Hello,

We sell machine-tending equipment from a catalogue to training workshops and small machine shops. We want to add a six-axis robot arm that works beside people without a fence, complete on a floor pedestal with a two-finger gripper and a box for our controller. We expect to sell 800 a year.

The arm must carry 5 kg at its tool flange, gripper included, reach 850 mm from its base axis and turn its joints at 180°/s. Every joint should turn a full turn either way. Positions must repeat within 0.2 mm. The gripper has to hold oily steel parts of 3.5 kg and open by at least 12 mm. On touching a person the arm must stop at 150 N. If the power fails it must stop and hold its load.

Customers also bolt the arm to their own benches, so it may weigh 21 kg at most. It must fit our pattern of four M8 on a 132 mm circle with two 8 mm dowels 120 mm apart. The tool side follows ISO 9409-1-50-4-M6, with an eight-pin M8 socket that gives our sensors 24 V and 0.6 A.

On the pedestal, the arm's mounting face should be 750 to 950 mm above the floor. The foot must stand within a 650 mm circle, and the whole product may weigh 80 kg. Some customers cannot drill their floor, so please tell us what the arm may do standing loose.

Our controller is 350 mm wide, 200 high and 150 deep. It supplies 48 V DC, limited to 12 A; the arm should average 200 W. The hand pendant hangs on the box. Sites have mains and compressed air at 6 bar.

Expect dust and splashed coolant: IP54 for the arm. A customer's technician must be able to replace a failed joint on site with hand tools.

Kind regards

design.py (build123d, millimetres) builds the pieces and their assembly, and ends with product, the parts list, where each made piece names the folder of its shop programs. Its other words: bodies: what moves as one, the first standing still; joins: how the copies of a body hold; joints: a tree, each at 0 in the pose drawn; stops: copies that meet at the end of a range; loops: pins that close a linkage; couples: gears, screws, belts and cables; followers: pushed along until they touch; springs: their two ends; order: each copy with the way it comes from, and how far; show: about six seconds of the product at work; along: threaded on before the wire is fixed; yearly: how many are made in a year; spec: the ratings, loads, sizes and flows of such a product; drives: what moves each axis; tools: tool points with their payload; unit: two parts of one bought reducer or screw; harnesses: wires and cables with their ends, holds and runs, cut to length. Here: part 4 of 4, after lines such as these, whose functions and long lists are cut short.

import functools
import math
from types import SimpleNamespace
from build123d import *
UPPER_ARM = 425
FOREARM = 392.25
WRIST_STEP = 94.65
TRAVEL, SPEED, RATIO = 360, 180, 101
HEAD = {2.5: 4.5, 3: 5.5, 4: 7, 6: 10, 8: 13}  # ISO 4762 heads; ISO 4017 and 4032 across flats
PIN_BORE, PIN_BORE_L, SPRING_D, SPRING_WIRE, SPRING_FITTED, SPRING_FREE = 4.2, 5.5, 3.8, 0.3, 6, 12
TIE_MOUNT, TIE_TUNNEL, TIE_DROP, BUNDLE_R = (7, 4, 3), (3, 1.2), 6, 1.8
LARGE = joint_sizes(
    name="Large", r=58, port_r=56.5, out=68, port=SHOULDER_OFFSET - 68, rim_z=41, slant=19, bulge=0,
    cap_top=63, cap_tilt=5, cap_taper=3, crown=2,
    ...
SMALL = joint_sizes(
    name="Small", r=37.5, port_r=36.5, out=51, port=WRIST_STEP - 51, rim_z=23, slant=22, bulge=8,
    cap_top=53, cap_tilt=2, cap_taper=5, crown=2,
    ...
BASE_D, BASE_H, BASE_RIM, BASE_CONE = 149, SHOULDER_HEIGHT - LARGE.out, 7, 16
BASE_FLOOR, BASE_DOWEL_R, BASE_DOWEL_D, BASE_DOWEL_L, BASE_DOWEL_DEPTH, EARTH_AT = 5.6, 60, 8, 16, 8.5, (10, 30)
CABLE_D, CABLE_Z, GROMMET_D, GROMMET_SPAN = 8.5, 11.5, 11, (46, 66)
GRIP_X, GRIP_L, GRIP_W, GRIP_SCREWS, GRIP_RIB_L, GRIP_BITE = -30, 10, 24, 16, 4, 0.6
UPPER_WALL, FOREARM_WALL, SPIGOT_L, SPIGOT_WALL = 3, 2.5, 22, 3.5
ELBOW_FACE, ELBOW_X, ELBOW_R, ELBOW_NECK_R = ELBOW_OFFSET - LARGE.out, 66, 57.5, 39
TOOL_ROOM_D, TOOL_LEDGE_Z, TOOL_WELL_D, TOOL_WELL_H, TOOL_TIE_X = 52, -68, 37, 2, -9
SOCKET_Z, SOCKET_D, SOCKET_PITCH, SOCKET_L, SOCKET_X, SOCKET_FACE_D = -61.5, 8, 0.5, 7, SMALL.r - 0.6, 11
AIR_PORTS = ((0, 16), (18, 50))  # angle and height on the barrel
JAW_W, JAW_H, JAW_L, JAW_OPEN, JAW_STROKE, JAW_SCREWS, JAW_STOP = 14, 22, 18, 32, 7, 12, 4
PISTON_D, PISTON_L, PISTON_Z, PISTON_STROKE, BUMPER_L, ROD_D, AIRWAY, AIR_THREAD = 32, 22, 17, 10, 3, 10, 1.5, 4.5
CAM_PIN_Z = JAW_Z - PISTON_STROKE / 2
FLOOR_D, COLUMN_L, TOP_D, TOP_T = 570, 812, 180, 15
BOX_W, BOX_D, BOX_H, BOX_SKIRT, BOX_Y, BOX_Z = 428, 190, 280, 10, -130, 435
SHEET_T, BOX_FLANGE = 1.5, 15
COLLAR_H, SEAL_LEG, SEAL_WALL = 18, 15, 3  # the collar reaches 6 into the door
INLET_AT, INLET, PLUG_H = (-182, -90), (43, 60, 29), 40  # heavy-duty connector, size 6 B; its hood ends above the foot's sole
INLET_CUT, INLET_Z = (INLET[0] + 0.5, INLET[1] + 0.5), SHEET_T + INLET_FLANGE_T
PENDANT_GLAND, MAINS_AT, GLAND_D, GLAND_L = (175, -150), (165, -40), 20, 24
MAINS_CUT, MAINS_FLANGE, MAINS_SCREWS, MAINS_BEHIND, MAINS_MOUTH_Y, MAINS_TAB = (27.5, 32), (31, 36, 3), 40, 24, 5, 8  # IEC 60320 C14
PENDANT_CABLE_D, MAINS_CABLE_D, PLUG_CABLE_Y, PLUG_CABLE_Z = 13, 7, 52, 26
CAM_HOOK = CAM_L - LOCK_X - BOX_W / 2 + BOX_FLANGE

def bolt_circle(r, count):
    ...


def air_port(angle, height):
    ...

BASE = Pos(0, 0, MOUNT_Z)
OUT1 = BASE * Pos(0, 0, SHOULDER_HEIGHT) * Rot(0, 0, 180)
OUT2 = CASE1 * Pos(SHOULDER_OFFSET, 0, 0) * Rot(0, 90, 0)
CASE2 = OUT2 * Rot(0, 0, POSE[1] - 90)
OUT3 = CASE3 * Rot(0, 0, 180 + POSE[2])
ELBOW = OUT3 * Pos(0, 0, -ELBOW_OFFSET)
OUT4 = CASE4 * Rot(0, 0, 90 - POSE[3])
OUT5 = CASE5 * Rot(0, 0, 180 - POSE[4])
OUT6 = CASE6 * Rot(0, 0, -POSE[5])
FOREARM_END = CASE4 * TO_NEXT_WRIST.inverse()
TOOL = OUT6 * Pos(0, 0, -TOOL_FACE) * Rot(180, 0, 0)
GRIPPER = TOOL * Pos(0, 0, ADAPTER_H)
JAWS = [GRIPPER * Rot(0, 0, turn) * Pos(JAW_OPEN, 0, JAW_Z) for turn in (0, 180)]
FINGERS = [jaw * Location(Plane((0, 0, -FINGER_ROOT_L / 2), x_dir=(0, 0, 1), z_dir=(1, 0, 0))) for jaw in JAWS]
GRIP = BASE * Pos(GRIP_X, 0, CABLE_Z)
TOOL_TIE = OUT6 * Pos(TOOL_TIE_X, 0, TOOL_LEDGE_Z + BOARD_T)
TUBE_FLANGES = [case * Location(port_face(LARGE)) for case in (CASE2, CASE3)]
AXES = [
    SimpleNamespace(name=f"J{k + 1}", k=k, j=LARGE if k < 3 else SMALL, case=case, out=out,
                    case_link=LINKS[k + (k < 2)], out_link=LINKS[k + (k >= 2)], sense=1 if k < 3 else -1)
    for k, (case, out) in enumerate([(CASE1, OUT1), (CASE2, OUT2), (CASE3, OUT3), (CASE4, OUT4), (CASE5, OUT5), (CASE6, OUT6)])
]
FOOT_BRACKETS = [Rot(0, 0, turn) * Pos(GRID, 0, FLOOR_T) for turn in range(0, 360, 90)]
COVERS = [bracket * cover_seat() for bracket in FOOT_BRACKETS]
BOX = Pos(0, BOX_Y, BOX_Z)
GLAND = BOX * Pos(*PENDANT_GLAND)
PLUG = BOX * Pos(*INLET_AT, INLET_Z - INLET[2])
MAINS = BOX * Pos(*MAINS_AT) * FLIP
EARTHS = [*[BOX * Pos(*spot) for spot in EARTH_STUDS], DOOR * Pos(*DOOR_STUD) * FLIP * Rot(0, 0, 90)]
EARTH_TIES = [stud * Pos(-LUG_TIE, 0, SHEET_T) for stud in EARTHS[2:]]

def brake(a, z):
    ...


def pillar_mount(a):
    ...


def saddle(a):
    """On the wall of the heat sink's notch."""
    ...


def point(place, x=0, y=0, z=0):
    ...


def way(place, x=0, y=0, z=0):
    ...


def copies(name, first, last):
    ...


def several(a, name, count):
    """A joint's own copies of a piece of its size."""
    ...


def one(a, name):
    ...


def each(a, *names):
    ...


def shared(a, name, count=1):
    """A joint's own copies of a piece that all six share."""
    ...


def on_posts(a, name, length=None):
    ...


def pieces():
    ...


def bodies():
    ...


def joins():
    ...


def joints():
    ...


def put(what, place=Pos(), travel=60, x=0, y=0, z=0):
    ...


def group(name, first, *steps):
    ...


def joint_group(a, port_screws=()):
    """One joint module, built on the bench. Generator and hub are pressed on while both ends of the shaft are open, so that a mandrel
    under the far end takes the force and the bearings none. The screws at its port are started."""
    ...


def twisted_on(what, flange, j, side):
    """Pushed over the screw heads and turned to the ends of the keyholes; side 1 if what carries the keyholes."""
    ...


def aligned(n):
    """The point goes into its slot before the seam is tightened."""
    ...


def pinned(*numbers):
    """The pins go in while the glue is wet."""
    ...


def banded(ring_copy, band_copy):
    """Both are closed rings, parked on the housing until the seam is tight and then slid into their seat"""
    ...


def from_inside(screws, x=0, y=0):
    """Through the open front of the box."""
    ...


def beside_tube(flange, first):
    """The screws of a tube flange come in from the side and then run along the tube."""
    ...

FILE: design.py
def pedestal_order():
    return [
        group("column", "Floor plate-1", put("Column-1", z=1), put(copies("Floor screw", 1, 4), z=-1)), {"put": ["@column"]},
        *[put(copies("Slot nut", *span), travel=COLUMN_L + 20, z=1) for span in ((1, 8), (9, 10), (11, 12))],
        *[step for n, bracket in enumerate(FOOT_BRACKETS, 1) for step in (put(f"Foot bracket-{n}", z=1), put(copies("Bracket bolt", 2 * n + 7, 2 * n + 8), bracket, x=1))],
        put(copies("Bracket bolt", 1, 8), z=1), *[put(f"Bracket cover-{n}", cover, z=1) for n, cover in enumerate(COVERS, 1)],
        group("prop", "Stub-1", put(copies("Slot nut", 13, 14), y=-1), put("Gusset-1", z=-1), put(copies("Bracket bolt", 19, 20), z=-1)),
        put("@prop", y=-1), put(copies("Bracket bolt", 17, 18), travel=100, y=-1),
        put("Cross member-1", y=-1), put(copies("Cross bolt", 1, 2), travel=110, y=-1), put("Slot nut-15", x=-1), put("Slot nut-16", x=1),
        put("Top plate-1", z=1), put(copies("Top screw", 1, 4), z=1), put(copies("Base dowel", 1, 2), z=1),
        group("box", "Box chassis-1", put("Box foot-1", z=-1), put("Box hood-1", travel=320, z=1), put(copies("Hinge pin leaf", 1, 2), y=-1),
              *[put(what, y=-1) for what in (*copies("Box collar", 1, 2), "Door seal-1")],
              put(copies("Side stud", 1, 4), x=-1), put(copies("Earth stud", 1, 3), travel=30, z=-1), put([*copies("Earth nut", 1, 3), "Tie saddle-7"], z=1),
              put("Handle-1", z=1), put(copies("Handle screw", 1, 2), z=-1),
              put("Fan grille-1", x=-1), from_inside(copies("Grille screw", 1, 4), 30), put("Fan grille-2", x=1), from_inside(copies("Grille screw", 5, 8), -30),
              {"put": ["Arm inlet-1"], "path": [[0, 0, 90], [60, 0, 0], [0, -BOX_D - COLLAR_H, 0]]}, put(["Pendant gland-1", "Mains inlet-1"], z=-1),
              put(copies("Inlet screw", 1, 4) + copies("Mains screw", 1, 2), z=-1), put([*copies("Mains nut", 1, 2), "Gland nut-1"], z=1),
              put(copies("Hanger", 1, 2), y=1), from_inside(["Hanger screw-1"], y=-30), from_inside(["Hanger screw-2"], y=-30), put(copies("Hanger nut", 1, 2), y=1)),
        put("@box", travel=100, y=-1), put(copies("Hanger bolt", 1, 2), z=1),
        group("door", "Box door-1", put(copies("Hinge door leaf", 1, 2), y=1), put("Earth stud-4", y=-1), put(["Earth nut-4", "Tie saddle-8"], y=1),
              put("Pendant holder-1", y=-1), put(copies("Holder screw", 1, 4), y=-1), put(copies("Holder nut", 1, 4), y=1),
              put("Name plate-1", y=-1), put(copies("Ledge pad", 1, 2), y=-1, z=1), put(["Lock body-1", "Lock plug-1"], y=-1), put("Lock nut-1", y=1), put("Lock cam-1", y=1)),
        {"put": ["@door"], "path": [[CAM_HOOK + 0.5, 0, 0], [0, -60, 0]]}, put(copies("Hinge pin", 1, 2), z=1), put(copies("Hinge clip", 1, 2), travel=20, x=1),
    ]

def arm_order():
    j1, j2, j3, j4, j5, j6 = AXES
    screws = [several(a, "seam screw", a.j.seam_n) for a in AXES]
    return [
        put("Arm plug-1", z=-1), put("Base-1", z=1), put(copies("Base bolt", 1, 4), z=1), put("Cable grommet-1", x=-1),
        *[put(what, z=1) for what in (*copies("Cord grip", 1, 2), [*copies("Grip screw", 1, 2), "Earth screw-1"], screws[0])],
        joint_group(j1, screws[1]), twisted_on("@J1", OUT1, LARGE, 1), aligned(7),
        joint_group(j2), twisted_on("@J2", OUT2, LARGE, 1), aligned(1),
        group("upper tube", "Upper tube-1", put("Tube flange-1", CASE2, x=-1), put("Tube flange-2", CASE2, x=1), *pinned(1, 2)),
        put("@upper tube", CASE2, x=1), aligned(2), *beside_tube(TUBE_FLANGES[0], 1),
        joint_group(j3), put("@J3", CASE2, x=1), aligned(3), *beside_tube(TUBE_FLANGES[1], LARGE.seam_n + 1),
        group("forearm", "Elbow-1", put("Forearm tube-1", ELBOW, x=1), put("Forearm flange-1", ELBOW, x=1), *pinned(3, 4), put(screws[2], ELBOW, z=1)),
        twisted_on("@forearm", OUT3, LARGE, -1), aligned(8),
        joint_group(j4, FOREARM_SCREWS), twisted_on("@J4", FOREARM_END, SMALL, -1), aligned(4),
        joint_group(j5, screws[3]), twisted_on("@J5", OUT4, SMALL, -1), aligned(5),
        joint_group(j6, screws[4]), twisted_on("@J6", OUT5, SMALL, -1), aligned(6),
        group("tool flange", "Tool flange-1", put("Tool socket-1", OUT6, x=1), put("Tool board-1", OUT6, z=1), put("Tie saddle-9", OUT6, z=1),
              put(copies("Tool board screw", 1, 2) + screws[5], OUT6, z=1)),
        twisted_on("@tool flange", OUT6, SMALL, -1), aligned(9),
        *[step for a in AXES for step in banded(*each(a, "sliding ring", "seam band"))],
        *banded("Small sliding ring-4", "Small seam band-4"),
        *[put(what, a.case, z=1) for a in AXES for what in (one(a, "cap gasket"), one(a, "cap"), on_posts(a, "Cap screw"))],
        group("adapter", "Adapter-1", put("Tool dowel-1", TOOL, z=-1)), put("@adapter", TOOL, z=1), put(copies("Adapter screw", 1, 4), TOOL, z=1),
        put(["Gripper body-1", "Gripper piston-1", *copies("Gripper jaw", 1, 2)], TOOL, z=1), put("Shank screw-1", TOOL, y=1),
        *[put(what, GRIPPER * air_port(*port), z=1) for what, port in zip(("Check valve-1", "Air fitting-1"), AIR_PORTS)],
        *[put(what, finger, z=1) for n, finger in enumerate(FINGERS, 1) for what in (f"Finger-{n}", copies("Finger screw", 2 * n - 1, 2 * n))],
        *[put(f"Grip pad-{n}", finger, 20, z=-1) for n, finger in enumerate(FINGERS, 1)],
    ]


# ======== Wiring ========
# Mains: by the cord to the fused inlet; live and neutral go on from its tabs to the controller.
# +48V: from the controller, 4.2 A on average and limited to 12 A, by the arm cable (2 V lost at that) to J1's board,
#   then from board to board on a red and a black wire. Wrist and tool draw 3.4 A without end and 7.4 A for a moment, through an 8 A fuse
#   on J3's board, 10 A plugs and AWG20 wires; a 2 A fuse on J6's board guards the tool's wires, and a 1 A fuse the tool board.
#   The pendant's stop button slows the arm and opens this rail; under 40 V each board drops its brake, also while its motor turns.
#   Controller, with its supplies, braking resistor and fans, and pendant are left out
# +12V, 0.3 A, and +3V3, 0.1 A: made on each drive board by two step-down converters, for the gates, and for logic and encoders.
# +24V, 0.6 A: made on the tool board, for the M8 socket.
# Each motor: six transistors and three shunts on its own board, by its three leads to socket J5; it needs 39 V for full speed,
#   and 10 A at full reach and 15 A for a moment (large), or 1.1 and 2.8 A (small).
# Each brake solenoid is soldered to its board and switched across +48V by Q7: 0.5 A for 0.1 s to pull in, then chopped to 0.1 A.
#   Both encoders' sensors (U8, U9) and a thermistor (R13) are on that board.
# The RS-485 bus is a twisted pair beside the supply, ended by 120 ohms on the tool board. In the arm cable the pair has its own screen,
#   earthed in the plug and on the base.

# The cables as they lie on the floor
ARM_CABLE = [(-185, -115, 360), (-200, -85, 270), (-210, -60, 160), (-180, -60, 50), (-110, -90, 19), (-75, -170, 19), (-75, -270, 19), (-55, -350, 4), (35, -410, 4),
             (120, -395, 4), (175, -335, 4), (190, -220, 19), (160, -150, 19), (75, -120, 19), (-25, -150, 19), (-30, -260, 19), (65, -315, 4), (150, -370, 12), (175, -455, 4),
             (125, -530, 4), (30, -540, 4), (-70, -480, 4), (-170, -350, 4), (-260, -200, 4), (-290, -70, 33), (-265, 0, 150), (-200, 0, 430), (-140, 0, 660), (-125, 0, 780),
             (-112, 0, 835)]
PENDANT_CABLE = [(160, -280, 360), (115, -275, 295), (70, -265, 175), (75, -240, 85), (145, -215, 50), (205, -160, 29), (275, -80, 22), (340, 30, 7), (420, 55, 7),
                 (530, 10, 17), (580, -55, 7), (575, -135, 7), (505, -125, 17), (445, -55, 30), (375, -45, 70), (330, -125, 45), (265, -220, 35), (205, -285, 7),
                 (200, -370, 7), (250, -430, 7), (310, -420, 7), (340, -355, 7), (320, -290, 25), (260, -265, 55), (145, -255, 40), (15, -285, 33), (-85, -315, 20)]
MAINS_CABLE = [(175, -165, 320), (190, -160, 230), (210, -150, 120), (270, -130, 40), (325, -80, 4), (455, 35, 4), (555, 35, 4), (605, -20, 4), (590, -110, 4),
               (525, -155, 4), (450, -145, 4), (410, -80, 4), (440, -10, 4), (505, -35, 4), (500, -105, 4), (435, -160, 11), (320, -160, 4), (260, -195, 16), (260, -265, 4),
               (315, -315, 4), (375, -310, 4), (390, -235, 4), (320, -185, 4), (235, -210, 23), (175, -270, 23), (145, -400, 12), (90, -510, 12), (0, -575, 4), (-95, -630, 4)]
PAIRS = {"power": {"+48V": "red", "GND": "black"}, "bus": {"BUS_A": "white", "BUS_B": "blue"}}
TIE_SIDE = {"power": -1, "bus": 1.9}  # where each pair lies on a tie mount
SUPPLY_AMPS = 12


def through(place, *points):
    return [point(place, *p) for p in points]


def tie(mount, seat, y=0):
    return {"tie": mount, "at": point(seat, y=y, z=TIE_MOUNT[2] + BUNDLE_R), "along": way(seat, 1)}


def laid(pair, *via):
    return {"via": list(via), **({"cover": "twisted"} if pair == "bus" else {})}


def board_side(a, pair, socket, mount, seat, to_plug, way_out):
    """A pair's plug on a board, its free length and way to the tie behind it, and the way on from there."""
    plug, held = f"{a.name} {pair}", f"{a.name} {pair} tie"
    xt30 = a.j is LARGE and socket in ("J1", "J2")  # its first pin is minus
    return SimpleNamespace(
        ends={plug: {"board": one(a, "drive board"), "ref": socket, "keyed": "in and out are wired alike"}},
        holds={held: tie(shared(a, mount)[0], seat, TIE_SIDE[pair])},
        runs=[laid(pair, held, to_plug[0], *through(a.case, *to_plug[1:]), plug)],
        start=held, way=through(a.case, *way_out), pins=[f"{plug}.{n}" for n in ((2, 1) if xt30 else (1, 2))])


def axle_side(a, pair):
    """From a standoff the wires curl over the board into the hollow axle, so that the curl shares the twist."""
    j, z, lane = a.j, a.j.board_top, TIE_SIDE[pair]
    if j is LARGE:
        power = ("J6", [46, (-22, -34, z + 11), (-13, -30, z + 20), (-7, -25, z + 22)]) if a.name == "J3" else ("J1", [29, (-18, -35, z + 6)])
        bus, curl = ("J3", [36, (-19, -41, z + 7)]), [(-37, -17, z + 12), (-36, 0, z + 16), (-26, 14, z + 19), (-11, 15, z + 21), (-2, 5, z + 19)]
    else:
        power = ("J6", [62, (15, -3, z + 15), (9, 8, z + 19), (-3, 13, z + 19), (-17, 10, z + 18)]) if a.name == "J6" else ("J1", [25, (-20, 6, z + 19), (-17, 10, z + 24)])
        bus, curl = ("J3", [21, (-21, 10, z + 15)]), [(-19, -10, z + 17), (-12, -18, z + 20), (-3, -16, z + 23), (0, -7, z + 24), (0, -1, z + 17)]
    socket, to_plug = power if pair == "power" else bus
    seat = pillar_mount(a) * Pos(0, HEAD[3] / 2, 0) * Rot(-90, 0, 0)
    bore = [(lane, 0, level) for level in (j.axle_top - 2, j.gear_seat, j.axle_z + 2)]
    return board_side(a, pair, socket, "Pillar tie mount", seat, to_plug, [(x + lane, y, level - lane) for x, y, level in curl] + bore)


def port_side(a, pair):
    """Down through the notch and out past the motor's shell."""
    j, z, lane = a.j, a.j.board_top, TIE_SIDE[pair]
    x, y = j.post_r, TIE_MOUNT[2] + BUNDLE_R - j.notch_w / 2
    if j is LARGE:
        power, bus = ("J2", [44, (x - 1, y, z + 6), (x - 1, -14, z + 11), (45, -20, z + 6)]), ("J4", [45, (x - 1, y + 2, z + 8), (37, -7, z + 16)])
    else:
        power, bus = ("J2", [50, (x, y, z + 10), (23, -8, z + 22), (17, -13, z + 24)]), ("J4", [37, (x, y, z + 8), (25, -9, z + 15)])
    socket, to_plug = power if pair == "power" else bus
    return board_side(a, pair, socket, "Tie saddle", saddle(a), to_plug, [(x + 3 + lane, y / 2, j.plate_seat + 2 + lane), (j.port - 7, 0, 1 + lane)])


def tied_first(a, pair):
    """The tie is closed through the open port, before the tube covers it."""
    side = port_side(a, pair)
    side.holds[side.start]["after"] = one(a, "magnet ring")
    return side


def threaded(a, pair):
    """The crimped contacts go through the small axle first, and then into their housing."""
    side = axle_side(a, pair)
    side.ends[f"{a.name} {pair}"]["fitted_in_place"] = True
    return side


def four_pins(end, pair):
    return [f"{end}.{n}" for n in ((1, 2) if pair == "power" else (3, 4))]


def tool_side(pair):
    """A tie on the board takes J6's twist and pull before they reach the plug."""
    return SimpleNamespace(ends={"tool": {"board": "Tool board-1", "ref": "J1", "after": "Tool board screw-1"}},
                           holds={"tool tie": {**tie("Tie saddle-9", TOOL_TIE), "after": "Tool board screw-1"}}, runs=[], start="tool tie", way=[], pins=four_pins("tool", pair))


def base_side(pair):
    """The arm cable's jacket ends just inside its grip; its cores lie in a slack loop on the base's floor, which shares J1's twist."""
    slack = [(x, y, CABLE_Z - 2 - TIE_SIDE[pair]) for x, y in ((-9, -6), (0, -22), (17, -26), (26, -12), (14, -1))]
    end = {"on": "Cord grip-1", "by": "strip", "at": point(GRIP, GRIP_L), "along": [1, 0, 0]}
    return SimpleNamespace(ends={"jacket": end}, holds={}, runs=[], start="jacket", way=through(BASE, *slack, (3, TIE_SIDE[pair], CABLE_Z)), pins=four_pins("jacket", pair))


def pair_harness(name, after, pair, first, second, gauge, amps, length, between=()):
    size, load = (gauge, amps) if pair == "power" else ("AWG26", 0.05)
    return {"name": f"{name} {pair}", "after": after, "ends": first.ends | second.ends, "holds": first.holds | second.holds,
            "runs": [laid(pair, first.start, length, *first.way, *between, *second.way[::-1], second.start), *first.runs, *second.runs],
            "wires": [[net, start, end, f"{size} PTFE flex {colour}", load] for (net, colour), start, end in zip(PAIRS[pair].items(), first.pins, second.pins)]}


def joined(name, power, bus):
    """Both pairs as one harness, where they share a plug."""
    return {**power, "name": name, **{key: power[key] | bus[key] for key in ("ends", "holds")}, **{key: power[key] + bus[key] for key in ("runs", "wires")}}


def arm_cable():
    """3.6 m of its 6 m are laid."""
    harness = joined("Arm cable", *[pair_harness("Base", "@J1", pair, base_side(pair), axle_side(AXES[0], pair), "AWG16", SUPPLY_AMPS, 314) for pair in PAIRS])
    harness["ends"] |= {
        "box": {"on": "Arm inlet-1", "drawn": "Arm plug-1", "by": "heavy-duty 6", "at": point(PLUG, 0, PLUG_CABLE_Y, -PLUG_CABLE_Z), "out": [0, 1, 0]},
        "earth": {"on": "Earth screw-1", "by": "ring M4", "at": point(BASE, *EARTH_AT, BASE_FLOOR), "out": way(BASE, -1), "after": "Earth screw-1"}}
    for name in ("J1 power", "J1 bus"):
        harness["ends"][name]["fitted_in_place"] = True
    harness["holds"]["grip"] = {"by": "Cord grip-2", "at": point(GRIP), "along": [1, 0, 0], "after": "Grip screw-1"}
    harness["runs"] += [["box", 3645, *map(list, ARM_CABLE), point(BASE, -BASE_D / 2, 0, CABLE_Z), "grip", GRIP_L, "jacket"],
                        ["jacket", 80, *[point(BASE, x, y, CABLE_Z - 2) for x, y in ((-8, 4), (-8, 15), (-22, 17), (-23, 29))], "earth"]]
    cores = [("+48V", "red", SUPPLY_AMPS), ("GND", "black", SUPPLY_AMPS), ("BUS_A", "white AWG26", 0.05), ("BUS_B", "blue AWG26", 0.05), ("PE", "green-yellow", 0), ("PE", "grey AWG26", 0)]
    harness["cables"] = [{"kind": "light grey 3xAWG16 robot cable with a screened twisted pair", "d": CABLE_D, "from": "box", "to": "jacket",
                          "cores": [[net, str(n), str(n), colour, load] for n, (net, colour, load) in enumerate(cores, 1)]}]
    harness["wires"] += [["PE", "jacket.5", "earth.1", "AWG16 PTFE flex green-yellow"], ["PE", "jacket.6", "earth.1", "AWG26 PTFE flex grey"]]  # grey: the screen's drain wire
    return harness


def tool_wires():
    harness = joined("Tool wires", *[pair_harness("Tool", "@tool flange", pair, axle_side(AXES[5], pair), tool_side(pair), "AWG24", 0.4, 163) for pair in PAIRS])
    harness["runs"].append(["tool tie", 32, *through(OUT6, (-17, -2, TOOL_LEDGE_Z + 6), (-17, -9, TOOL_LEDGE_Z + 5)), "tool"])
    harness["wires"][0][0] = "ARM"
    return harness


def link_harnesses(pair):
    j1, j2, j3, j4, j5, j6 = AXES
    shoulder, wrist = (250, 174) if pair == "power" else (249, 170)
    bend = through(ELBOW, (6, 0, ELBOW_FACE / 2), (ELBOW_X / 2, 0, 4), (ELBOW_X + SPIGOT_L, 0, 0), (FOREARM - WRIST_STEP, 0, 0))
    upper_arm = pair_harness("Upper arm", "@J3", pair, tied_first(j2, pair), tied_first(j3, pair), "AWG16", 10, 380, through(CASE2, (UPPER_ARM / 2, 0, 0)))
    forearm = pair_harness("Forearm", "@J4", pair, axle_side(j3, pair), tied_first(j4, pair), "AWG20", 3.4, 652, bend)
    if pair == "power":
        upper_arm["runs"][0]["cover"] = "ties"
        forearm["wires"][0][0] = "WRIST>+48V"
    return [pair_harness("Shoulder", "@J2", pair, port_side(j1, pair), axle_side(j2, pair), "AWG16", SUPPLY_AMPS, shoulder), upper_arm, forearm,
            pair_harness("Wrist 1", "@J5", pair, threaded(j4, pair), port_side(j5, pair), "AWG20", 2.4, wrist),
            pair_harness("Wrist 2", "@J6", pair, threaded(j5, pair), port_side(j6, pair), "AWG20", 1.4, wrist)]


def tool_leads():
    colours = {"AI2": "white", "AI3": "brown", "DI9": "green", "DI8": "yellow", "+24V": "grey", "DO9": "pink", "DO8": "blue", "GND": "red"}  # DIN 47100
    return {"name": "Tool socket leads", "after": "Tool board screw-1",
            "ends": {"socket": {"on": "Tool socket-1", "by": "lead", "at": point(OUT6, SOCKET_X - SOCKET_L, 0, SOCKET_Z), "out": way(OUT6, -1),
                                "pins": {str(n): point(OUT6, SOCKET_X - SOCKET_L, y, SOCKET_Z + z) for n, (y, z) in enumerate([*bolt_circle(1.6, 7), (0, 0)], 1)}},
                     "board": {"board": "Tool board-1", "ref": "J2", "fitted_in_place": True}},
            "runs": [["socket", 32, *through(OUT6, (21, 2, SOCKET_Z), (13, 10, SOCKET_Z - 2)), "board"]],
            "wires": [[net, f"socket.{n}", f"board.{n}", f"AWG28 flex {colour}", 0.6 if net in ("+24V", "GND") else 0.1] for n, (net, colour) in enumerate(colours.items(), 1)]}


def motor_leads(a):
    j, z = a.j, a.j.board_top
    x, y = j.notch_x + (3 if j is LARGE else 2), j.notch_w / 5
    gauge, amps, pitch, bow = ("AWG16", 10, 2.4, [(39, 5, z - 17), (47, 5, z - 10), (49, 5, z - 2)]) if j is LARGE else ("AWG24", 1.1, 1.6, [(24, 3, z), (24, 4, z + 11), (19, 9, z + 18)])
    return {"name": f"{a.name} motor leads", "after": one(a, "stator"),
            "ends": {"motor": {"on": one(a, "windings"), "by": "lead", "at": point(a.case, x, y, j.coil_top), "out": way(a.case, z=1), "row": way(a.case, y=1), "pitch": pitch},
                     "board": {"board": one(a, "drive board"), "ref": "J5", "after": one(a, "magnet ring")}},
            "runs": [["motor", 42 if j is LARGE else 60, *through(a.case, *bow), "board"]],
            "wires": [[phase, f"motor.{n}", f"board.{n}", f"{gauge} PTFE flex {colour}", amps] for n, (phase, colour) in enumerate(zip("UVW", ("red", "white", "black")), 1)]}


def far_end(points):
    return {"by": "open", "at": list(points[-1]), "out": way(Pos(), *(Vector(points[-2]) - Vector(points[-1])))}


def pendant_cable():
    """Its cores belong to the controller in the box; it runs on over the floor to the pendant."""
    return {"name": "Pendant cable", "after": "Hanger bolt-1",
            "ends": {"controller": {"on": "Pendant gland-1", "by": "strip", "at": point(GLAND, z=GLAND_L / 2), "along": [0, 0, 1]}, "far": far_end(PENDANT_CABLE)},
            "holds": {"gland": {"by": "Pendant gland-1", "at": point(GLAND, z=-GLAND_L / 2), "along": [0, 0, -1]}},
            "runs": [["controller", GLAND_L, "gland", 2600, *map(list, PENDANT_CABLE[:-1]), "far"]],
            "cables": [{"kind": "black pendant cable", "d": PENDANT_CABLE_D, "from": "controller", "to": "far", "amps": 1.5}]}


def mains_cord():
    """It runs on over the floor to its wall plug."""
    inlet = {"on": "Mains inlet-1", "by": "C13", "at": point(MAINS, 0, MAINS_MOUTH_Y, MAINS_FLANGE[2]), "out": [0, 0, -1], "row": [1, 0, 0]}
    return {"name": "Mains cord", "after": "Hanger bolt-1", "ends": {"inlet": inlet, "far": far_end(MAINS_CABLE)},
            "runs": [["inlet", 2805, *map(list, MAINS_CABLE[:-1]), "far"]],
            "cables": [{"kind": "black 3x0.75 mains cable", "d": MAINS_CABLE_D, "from": "inlet", "to": "far", "amps": 2}]}


def earth_leads():
    """The inlet's earth tab, the arm's connector and the door each have a wire to a stud of their own."""
    def stud(n, x=0, y=0, z=0):
        return {"on": f"Earth stud-{n}", "by": "ring M4", "at": point(EARTHS[n - 1], z=SHEET_T), "out": [x, y, z], "row": way(EARTHS[n - 1], z=1)}

    def lead(name, after, box, other, *via, **more):
        return {"name": name, "after": after, "ends": {"box": box, "other": other}, "runs": [["box", *via, "other"]],
                "wires": [["PE", "box.1", "other.1", "1.5 mm2 flex green-yellow"]], **more}

    tab = {"on": "Mains inlet-1", "by": "spade 6.3", "at": point(MAINS, 0, MAINS_MOUTH_Y + 2, -MAINS_BEHIND), "out": [0, 0, 1]}
    clamp = {"on": "Arm inlet-1", "by": "ferrule", "at": point(BOX, *INLET_AT, INLET_Z), "out": [0, 0, 1]}
    ties = {name: tie(mount, seat) for name, mount, seat in zip(("floor tie", "door tie"), copies("Tie saddle", 7, 8), EARTH_TIES)}
    return [lead("Mains earth", "Mains nut-1", stud(1, -1), tab, 175, *through(BOX, (95, -72, 20), (110, -60, 65), (150, -50, 75))),
            lead("Arm earth", "Mains nut-1", stud(2, y=1), clamp, 145, *through(BOX, (-115, -60, 20), (-155, -75, 50))),
            lead("Door earth", "@door", stud(3, -1), stud(4, z=1), 30, "floor tie", 305, *through(BOX, (45, -140, 30), (70, -150, 115), (140, -195, 150)), "door tie", 30, holds=ties)]


def harnesses():
    return [arm_cable(), *link_harnesses("power"), *link_harnesses("bus"), tool_wires(), tool_leads(), *map(motor_leads, AXES), pendant_cable(), mains_cord(), *earth_leads()]


FOREARM_SCREWS = copies("Small seam screw", 3 * SMALL.seam_n + 1, 4 * SMALL.seam_n)

product = {
    "name": "Six-axis collaborative robot arm on its pedestal",
    "yearly": 800,
    "pieces": pieces(),
    "bodies": bodies(),
    "joins": joins(),
    "joints": joints(),
    "stops": [{"joint": "door", "at": 180, "between": ["Box door-1", "Box hood-1"]}],
    "couples": [{"follows": f"{a.name} rotor", "drive": a.name, "ratio": -RATIO if a.k < 2 else RATIO, "between": each(a, "wave generator", "circular spline"), "unit": True} for a in AXES],
    "loops": [{"between": [f"jaw {n}", "piston"], "type": "slot", "at": point(GRIPPER, z=CAM_PIN_Z), "axis": way(jaw, y=1), "along": way(jaw, JAW_STROKE, 0, PISTON_STROKE)}
              for n, jaw in enumerate(JAWS, 1)],
    "followers": [{"joint": f"{a.name} brake", "between": shared(a, "Brake pin") + shared(a, "Solenoid plunger"), "toward": 1} for a in AXES],
    "drives": [
        # Rated is the gear's largest average torque; the motors give 113 and 20 N m without end.
        *[{"joint": a.name, "by": each(a, "stator", "rotor"), "rated": a.j.mean, "peak": a.j.peak, "speed": SPEED, "brake": True} for a in AXES],
        *[{"joint": f"{a.name} solenoid", "by": shared(a, "Brake solenoid") + shared(a, "Solenoid plunger"), "rated": 2.5, "peak": 4, "speed": 100} for a in AXES],
        # The gripper's fittings stand open: its two 4 mm hoses, the tee to the check valve's pilot and its 5/2 valve belong to the work cell.
        {"joint": "gripper", "by": ["Gripper body-1", "Gripper piston-1"], "rated": 430, "peak": 480, "speed": 50},
    ],
    "springs": [{"copy": shared(a, "Brake spring")[0], "from": [a.case_link, point(brake(a, a.j.guide_z))],
                 "to": [f"{a.name} brake pin", point(brake(a, a.j.pin_z + PIN_BORE_L))]} for a in AXES],
    "harnesses": harnesses(),
    # The 5 kg at the flange include adapter and gripper, which leaves 4 kg between the pads; level, J2 then holds 105 N m, J4 13 and J5 11.
    "tools": [{"on": "Tool flange-1", "at": point(TOOL), "payload_kg": 5}],
    "order": pedestal_order() + arm_order(),
    "show": [
        {"move": {"J1": 45, "J2": -15, "J3": 60, "J4": -4.5, "J5": -36, "J6": 0}, "seconds": 1.2},
        {"move": {"gripper": PISTON_STROKE}, "seconds": 0.4},
        {"move": {"J1": 90, "J2": -55, "J3": 55, "J4": 40.5, "J6": 180}, "seconds": 1.4},
        {"move": {"J1": 135, "J2": -20, "J3": 70, "J4": -9.5, "J6": -180}, "seconds": 2.2},
        {"move": {"gripper": 0}, "seconds": 0.4},
        {"move": {"J1": 0, "J2": 0, "J3": 0, "J4": 0, "J5": 0, "J6": 0}, "seconds": 1.6},
    ],
    "spec": {"grams": 18400 + 50000, "volts": 48, "watts": 200, "mates": [["Tool flange-1", "PCD 50"], ["Base-1", "PCD 132"]]},
}
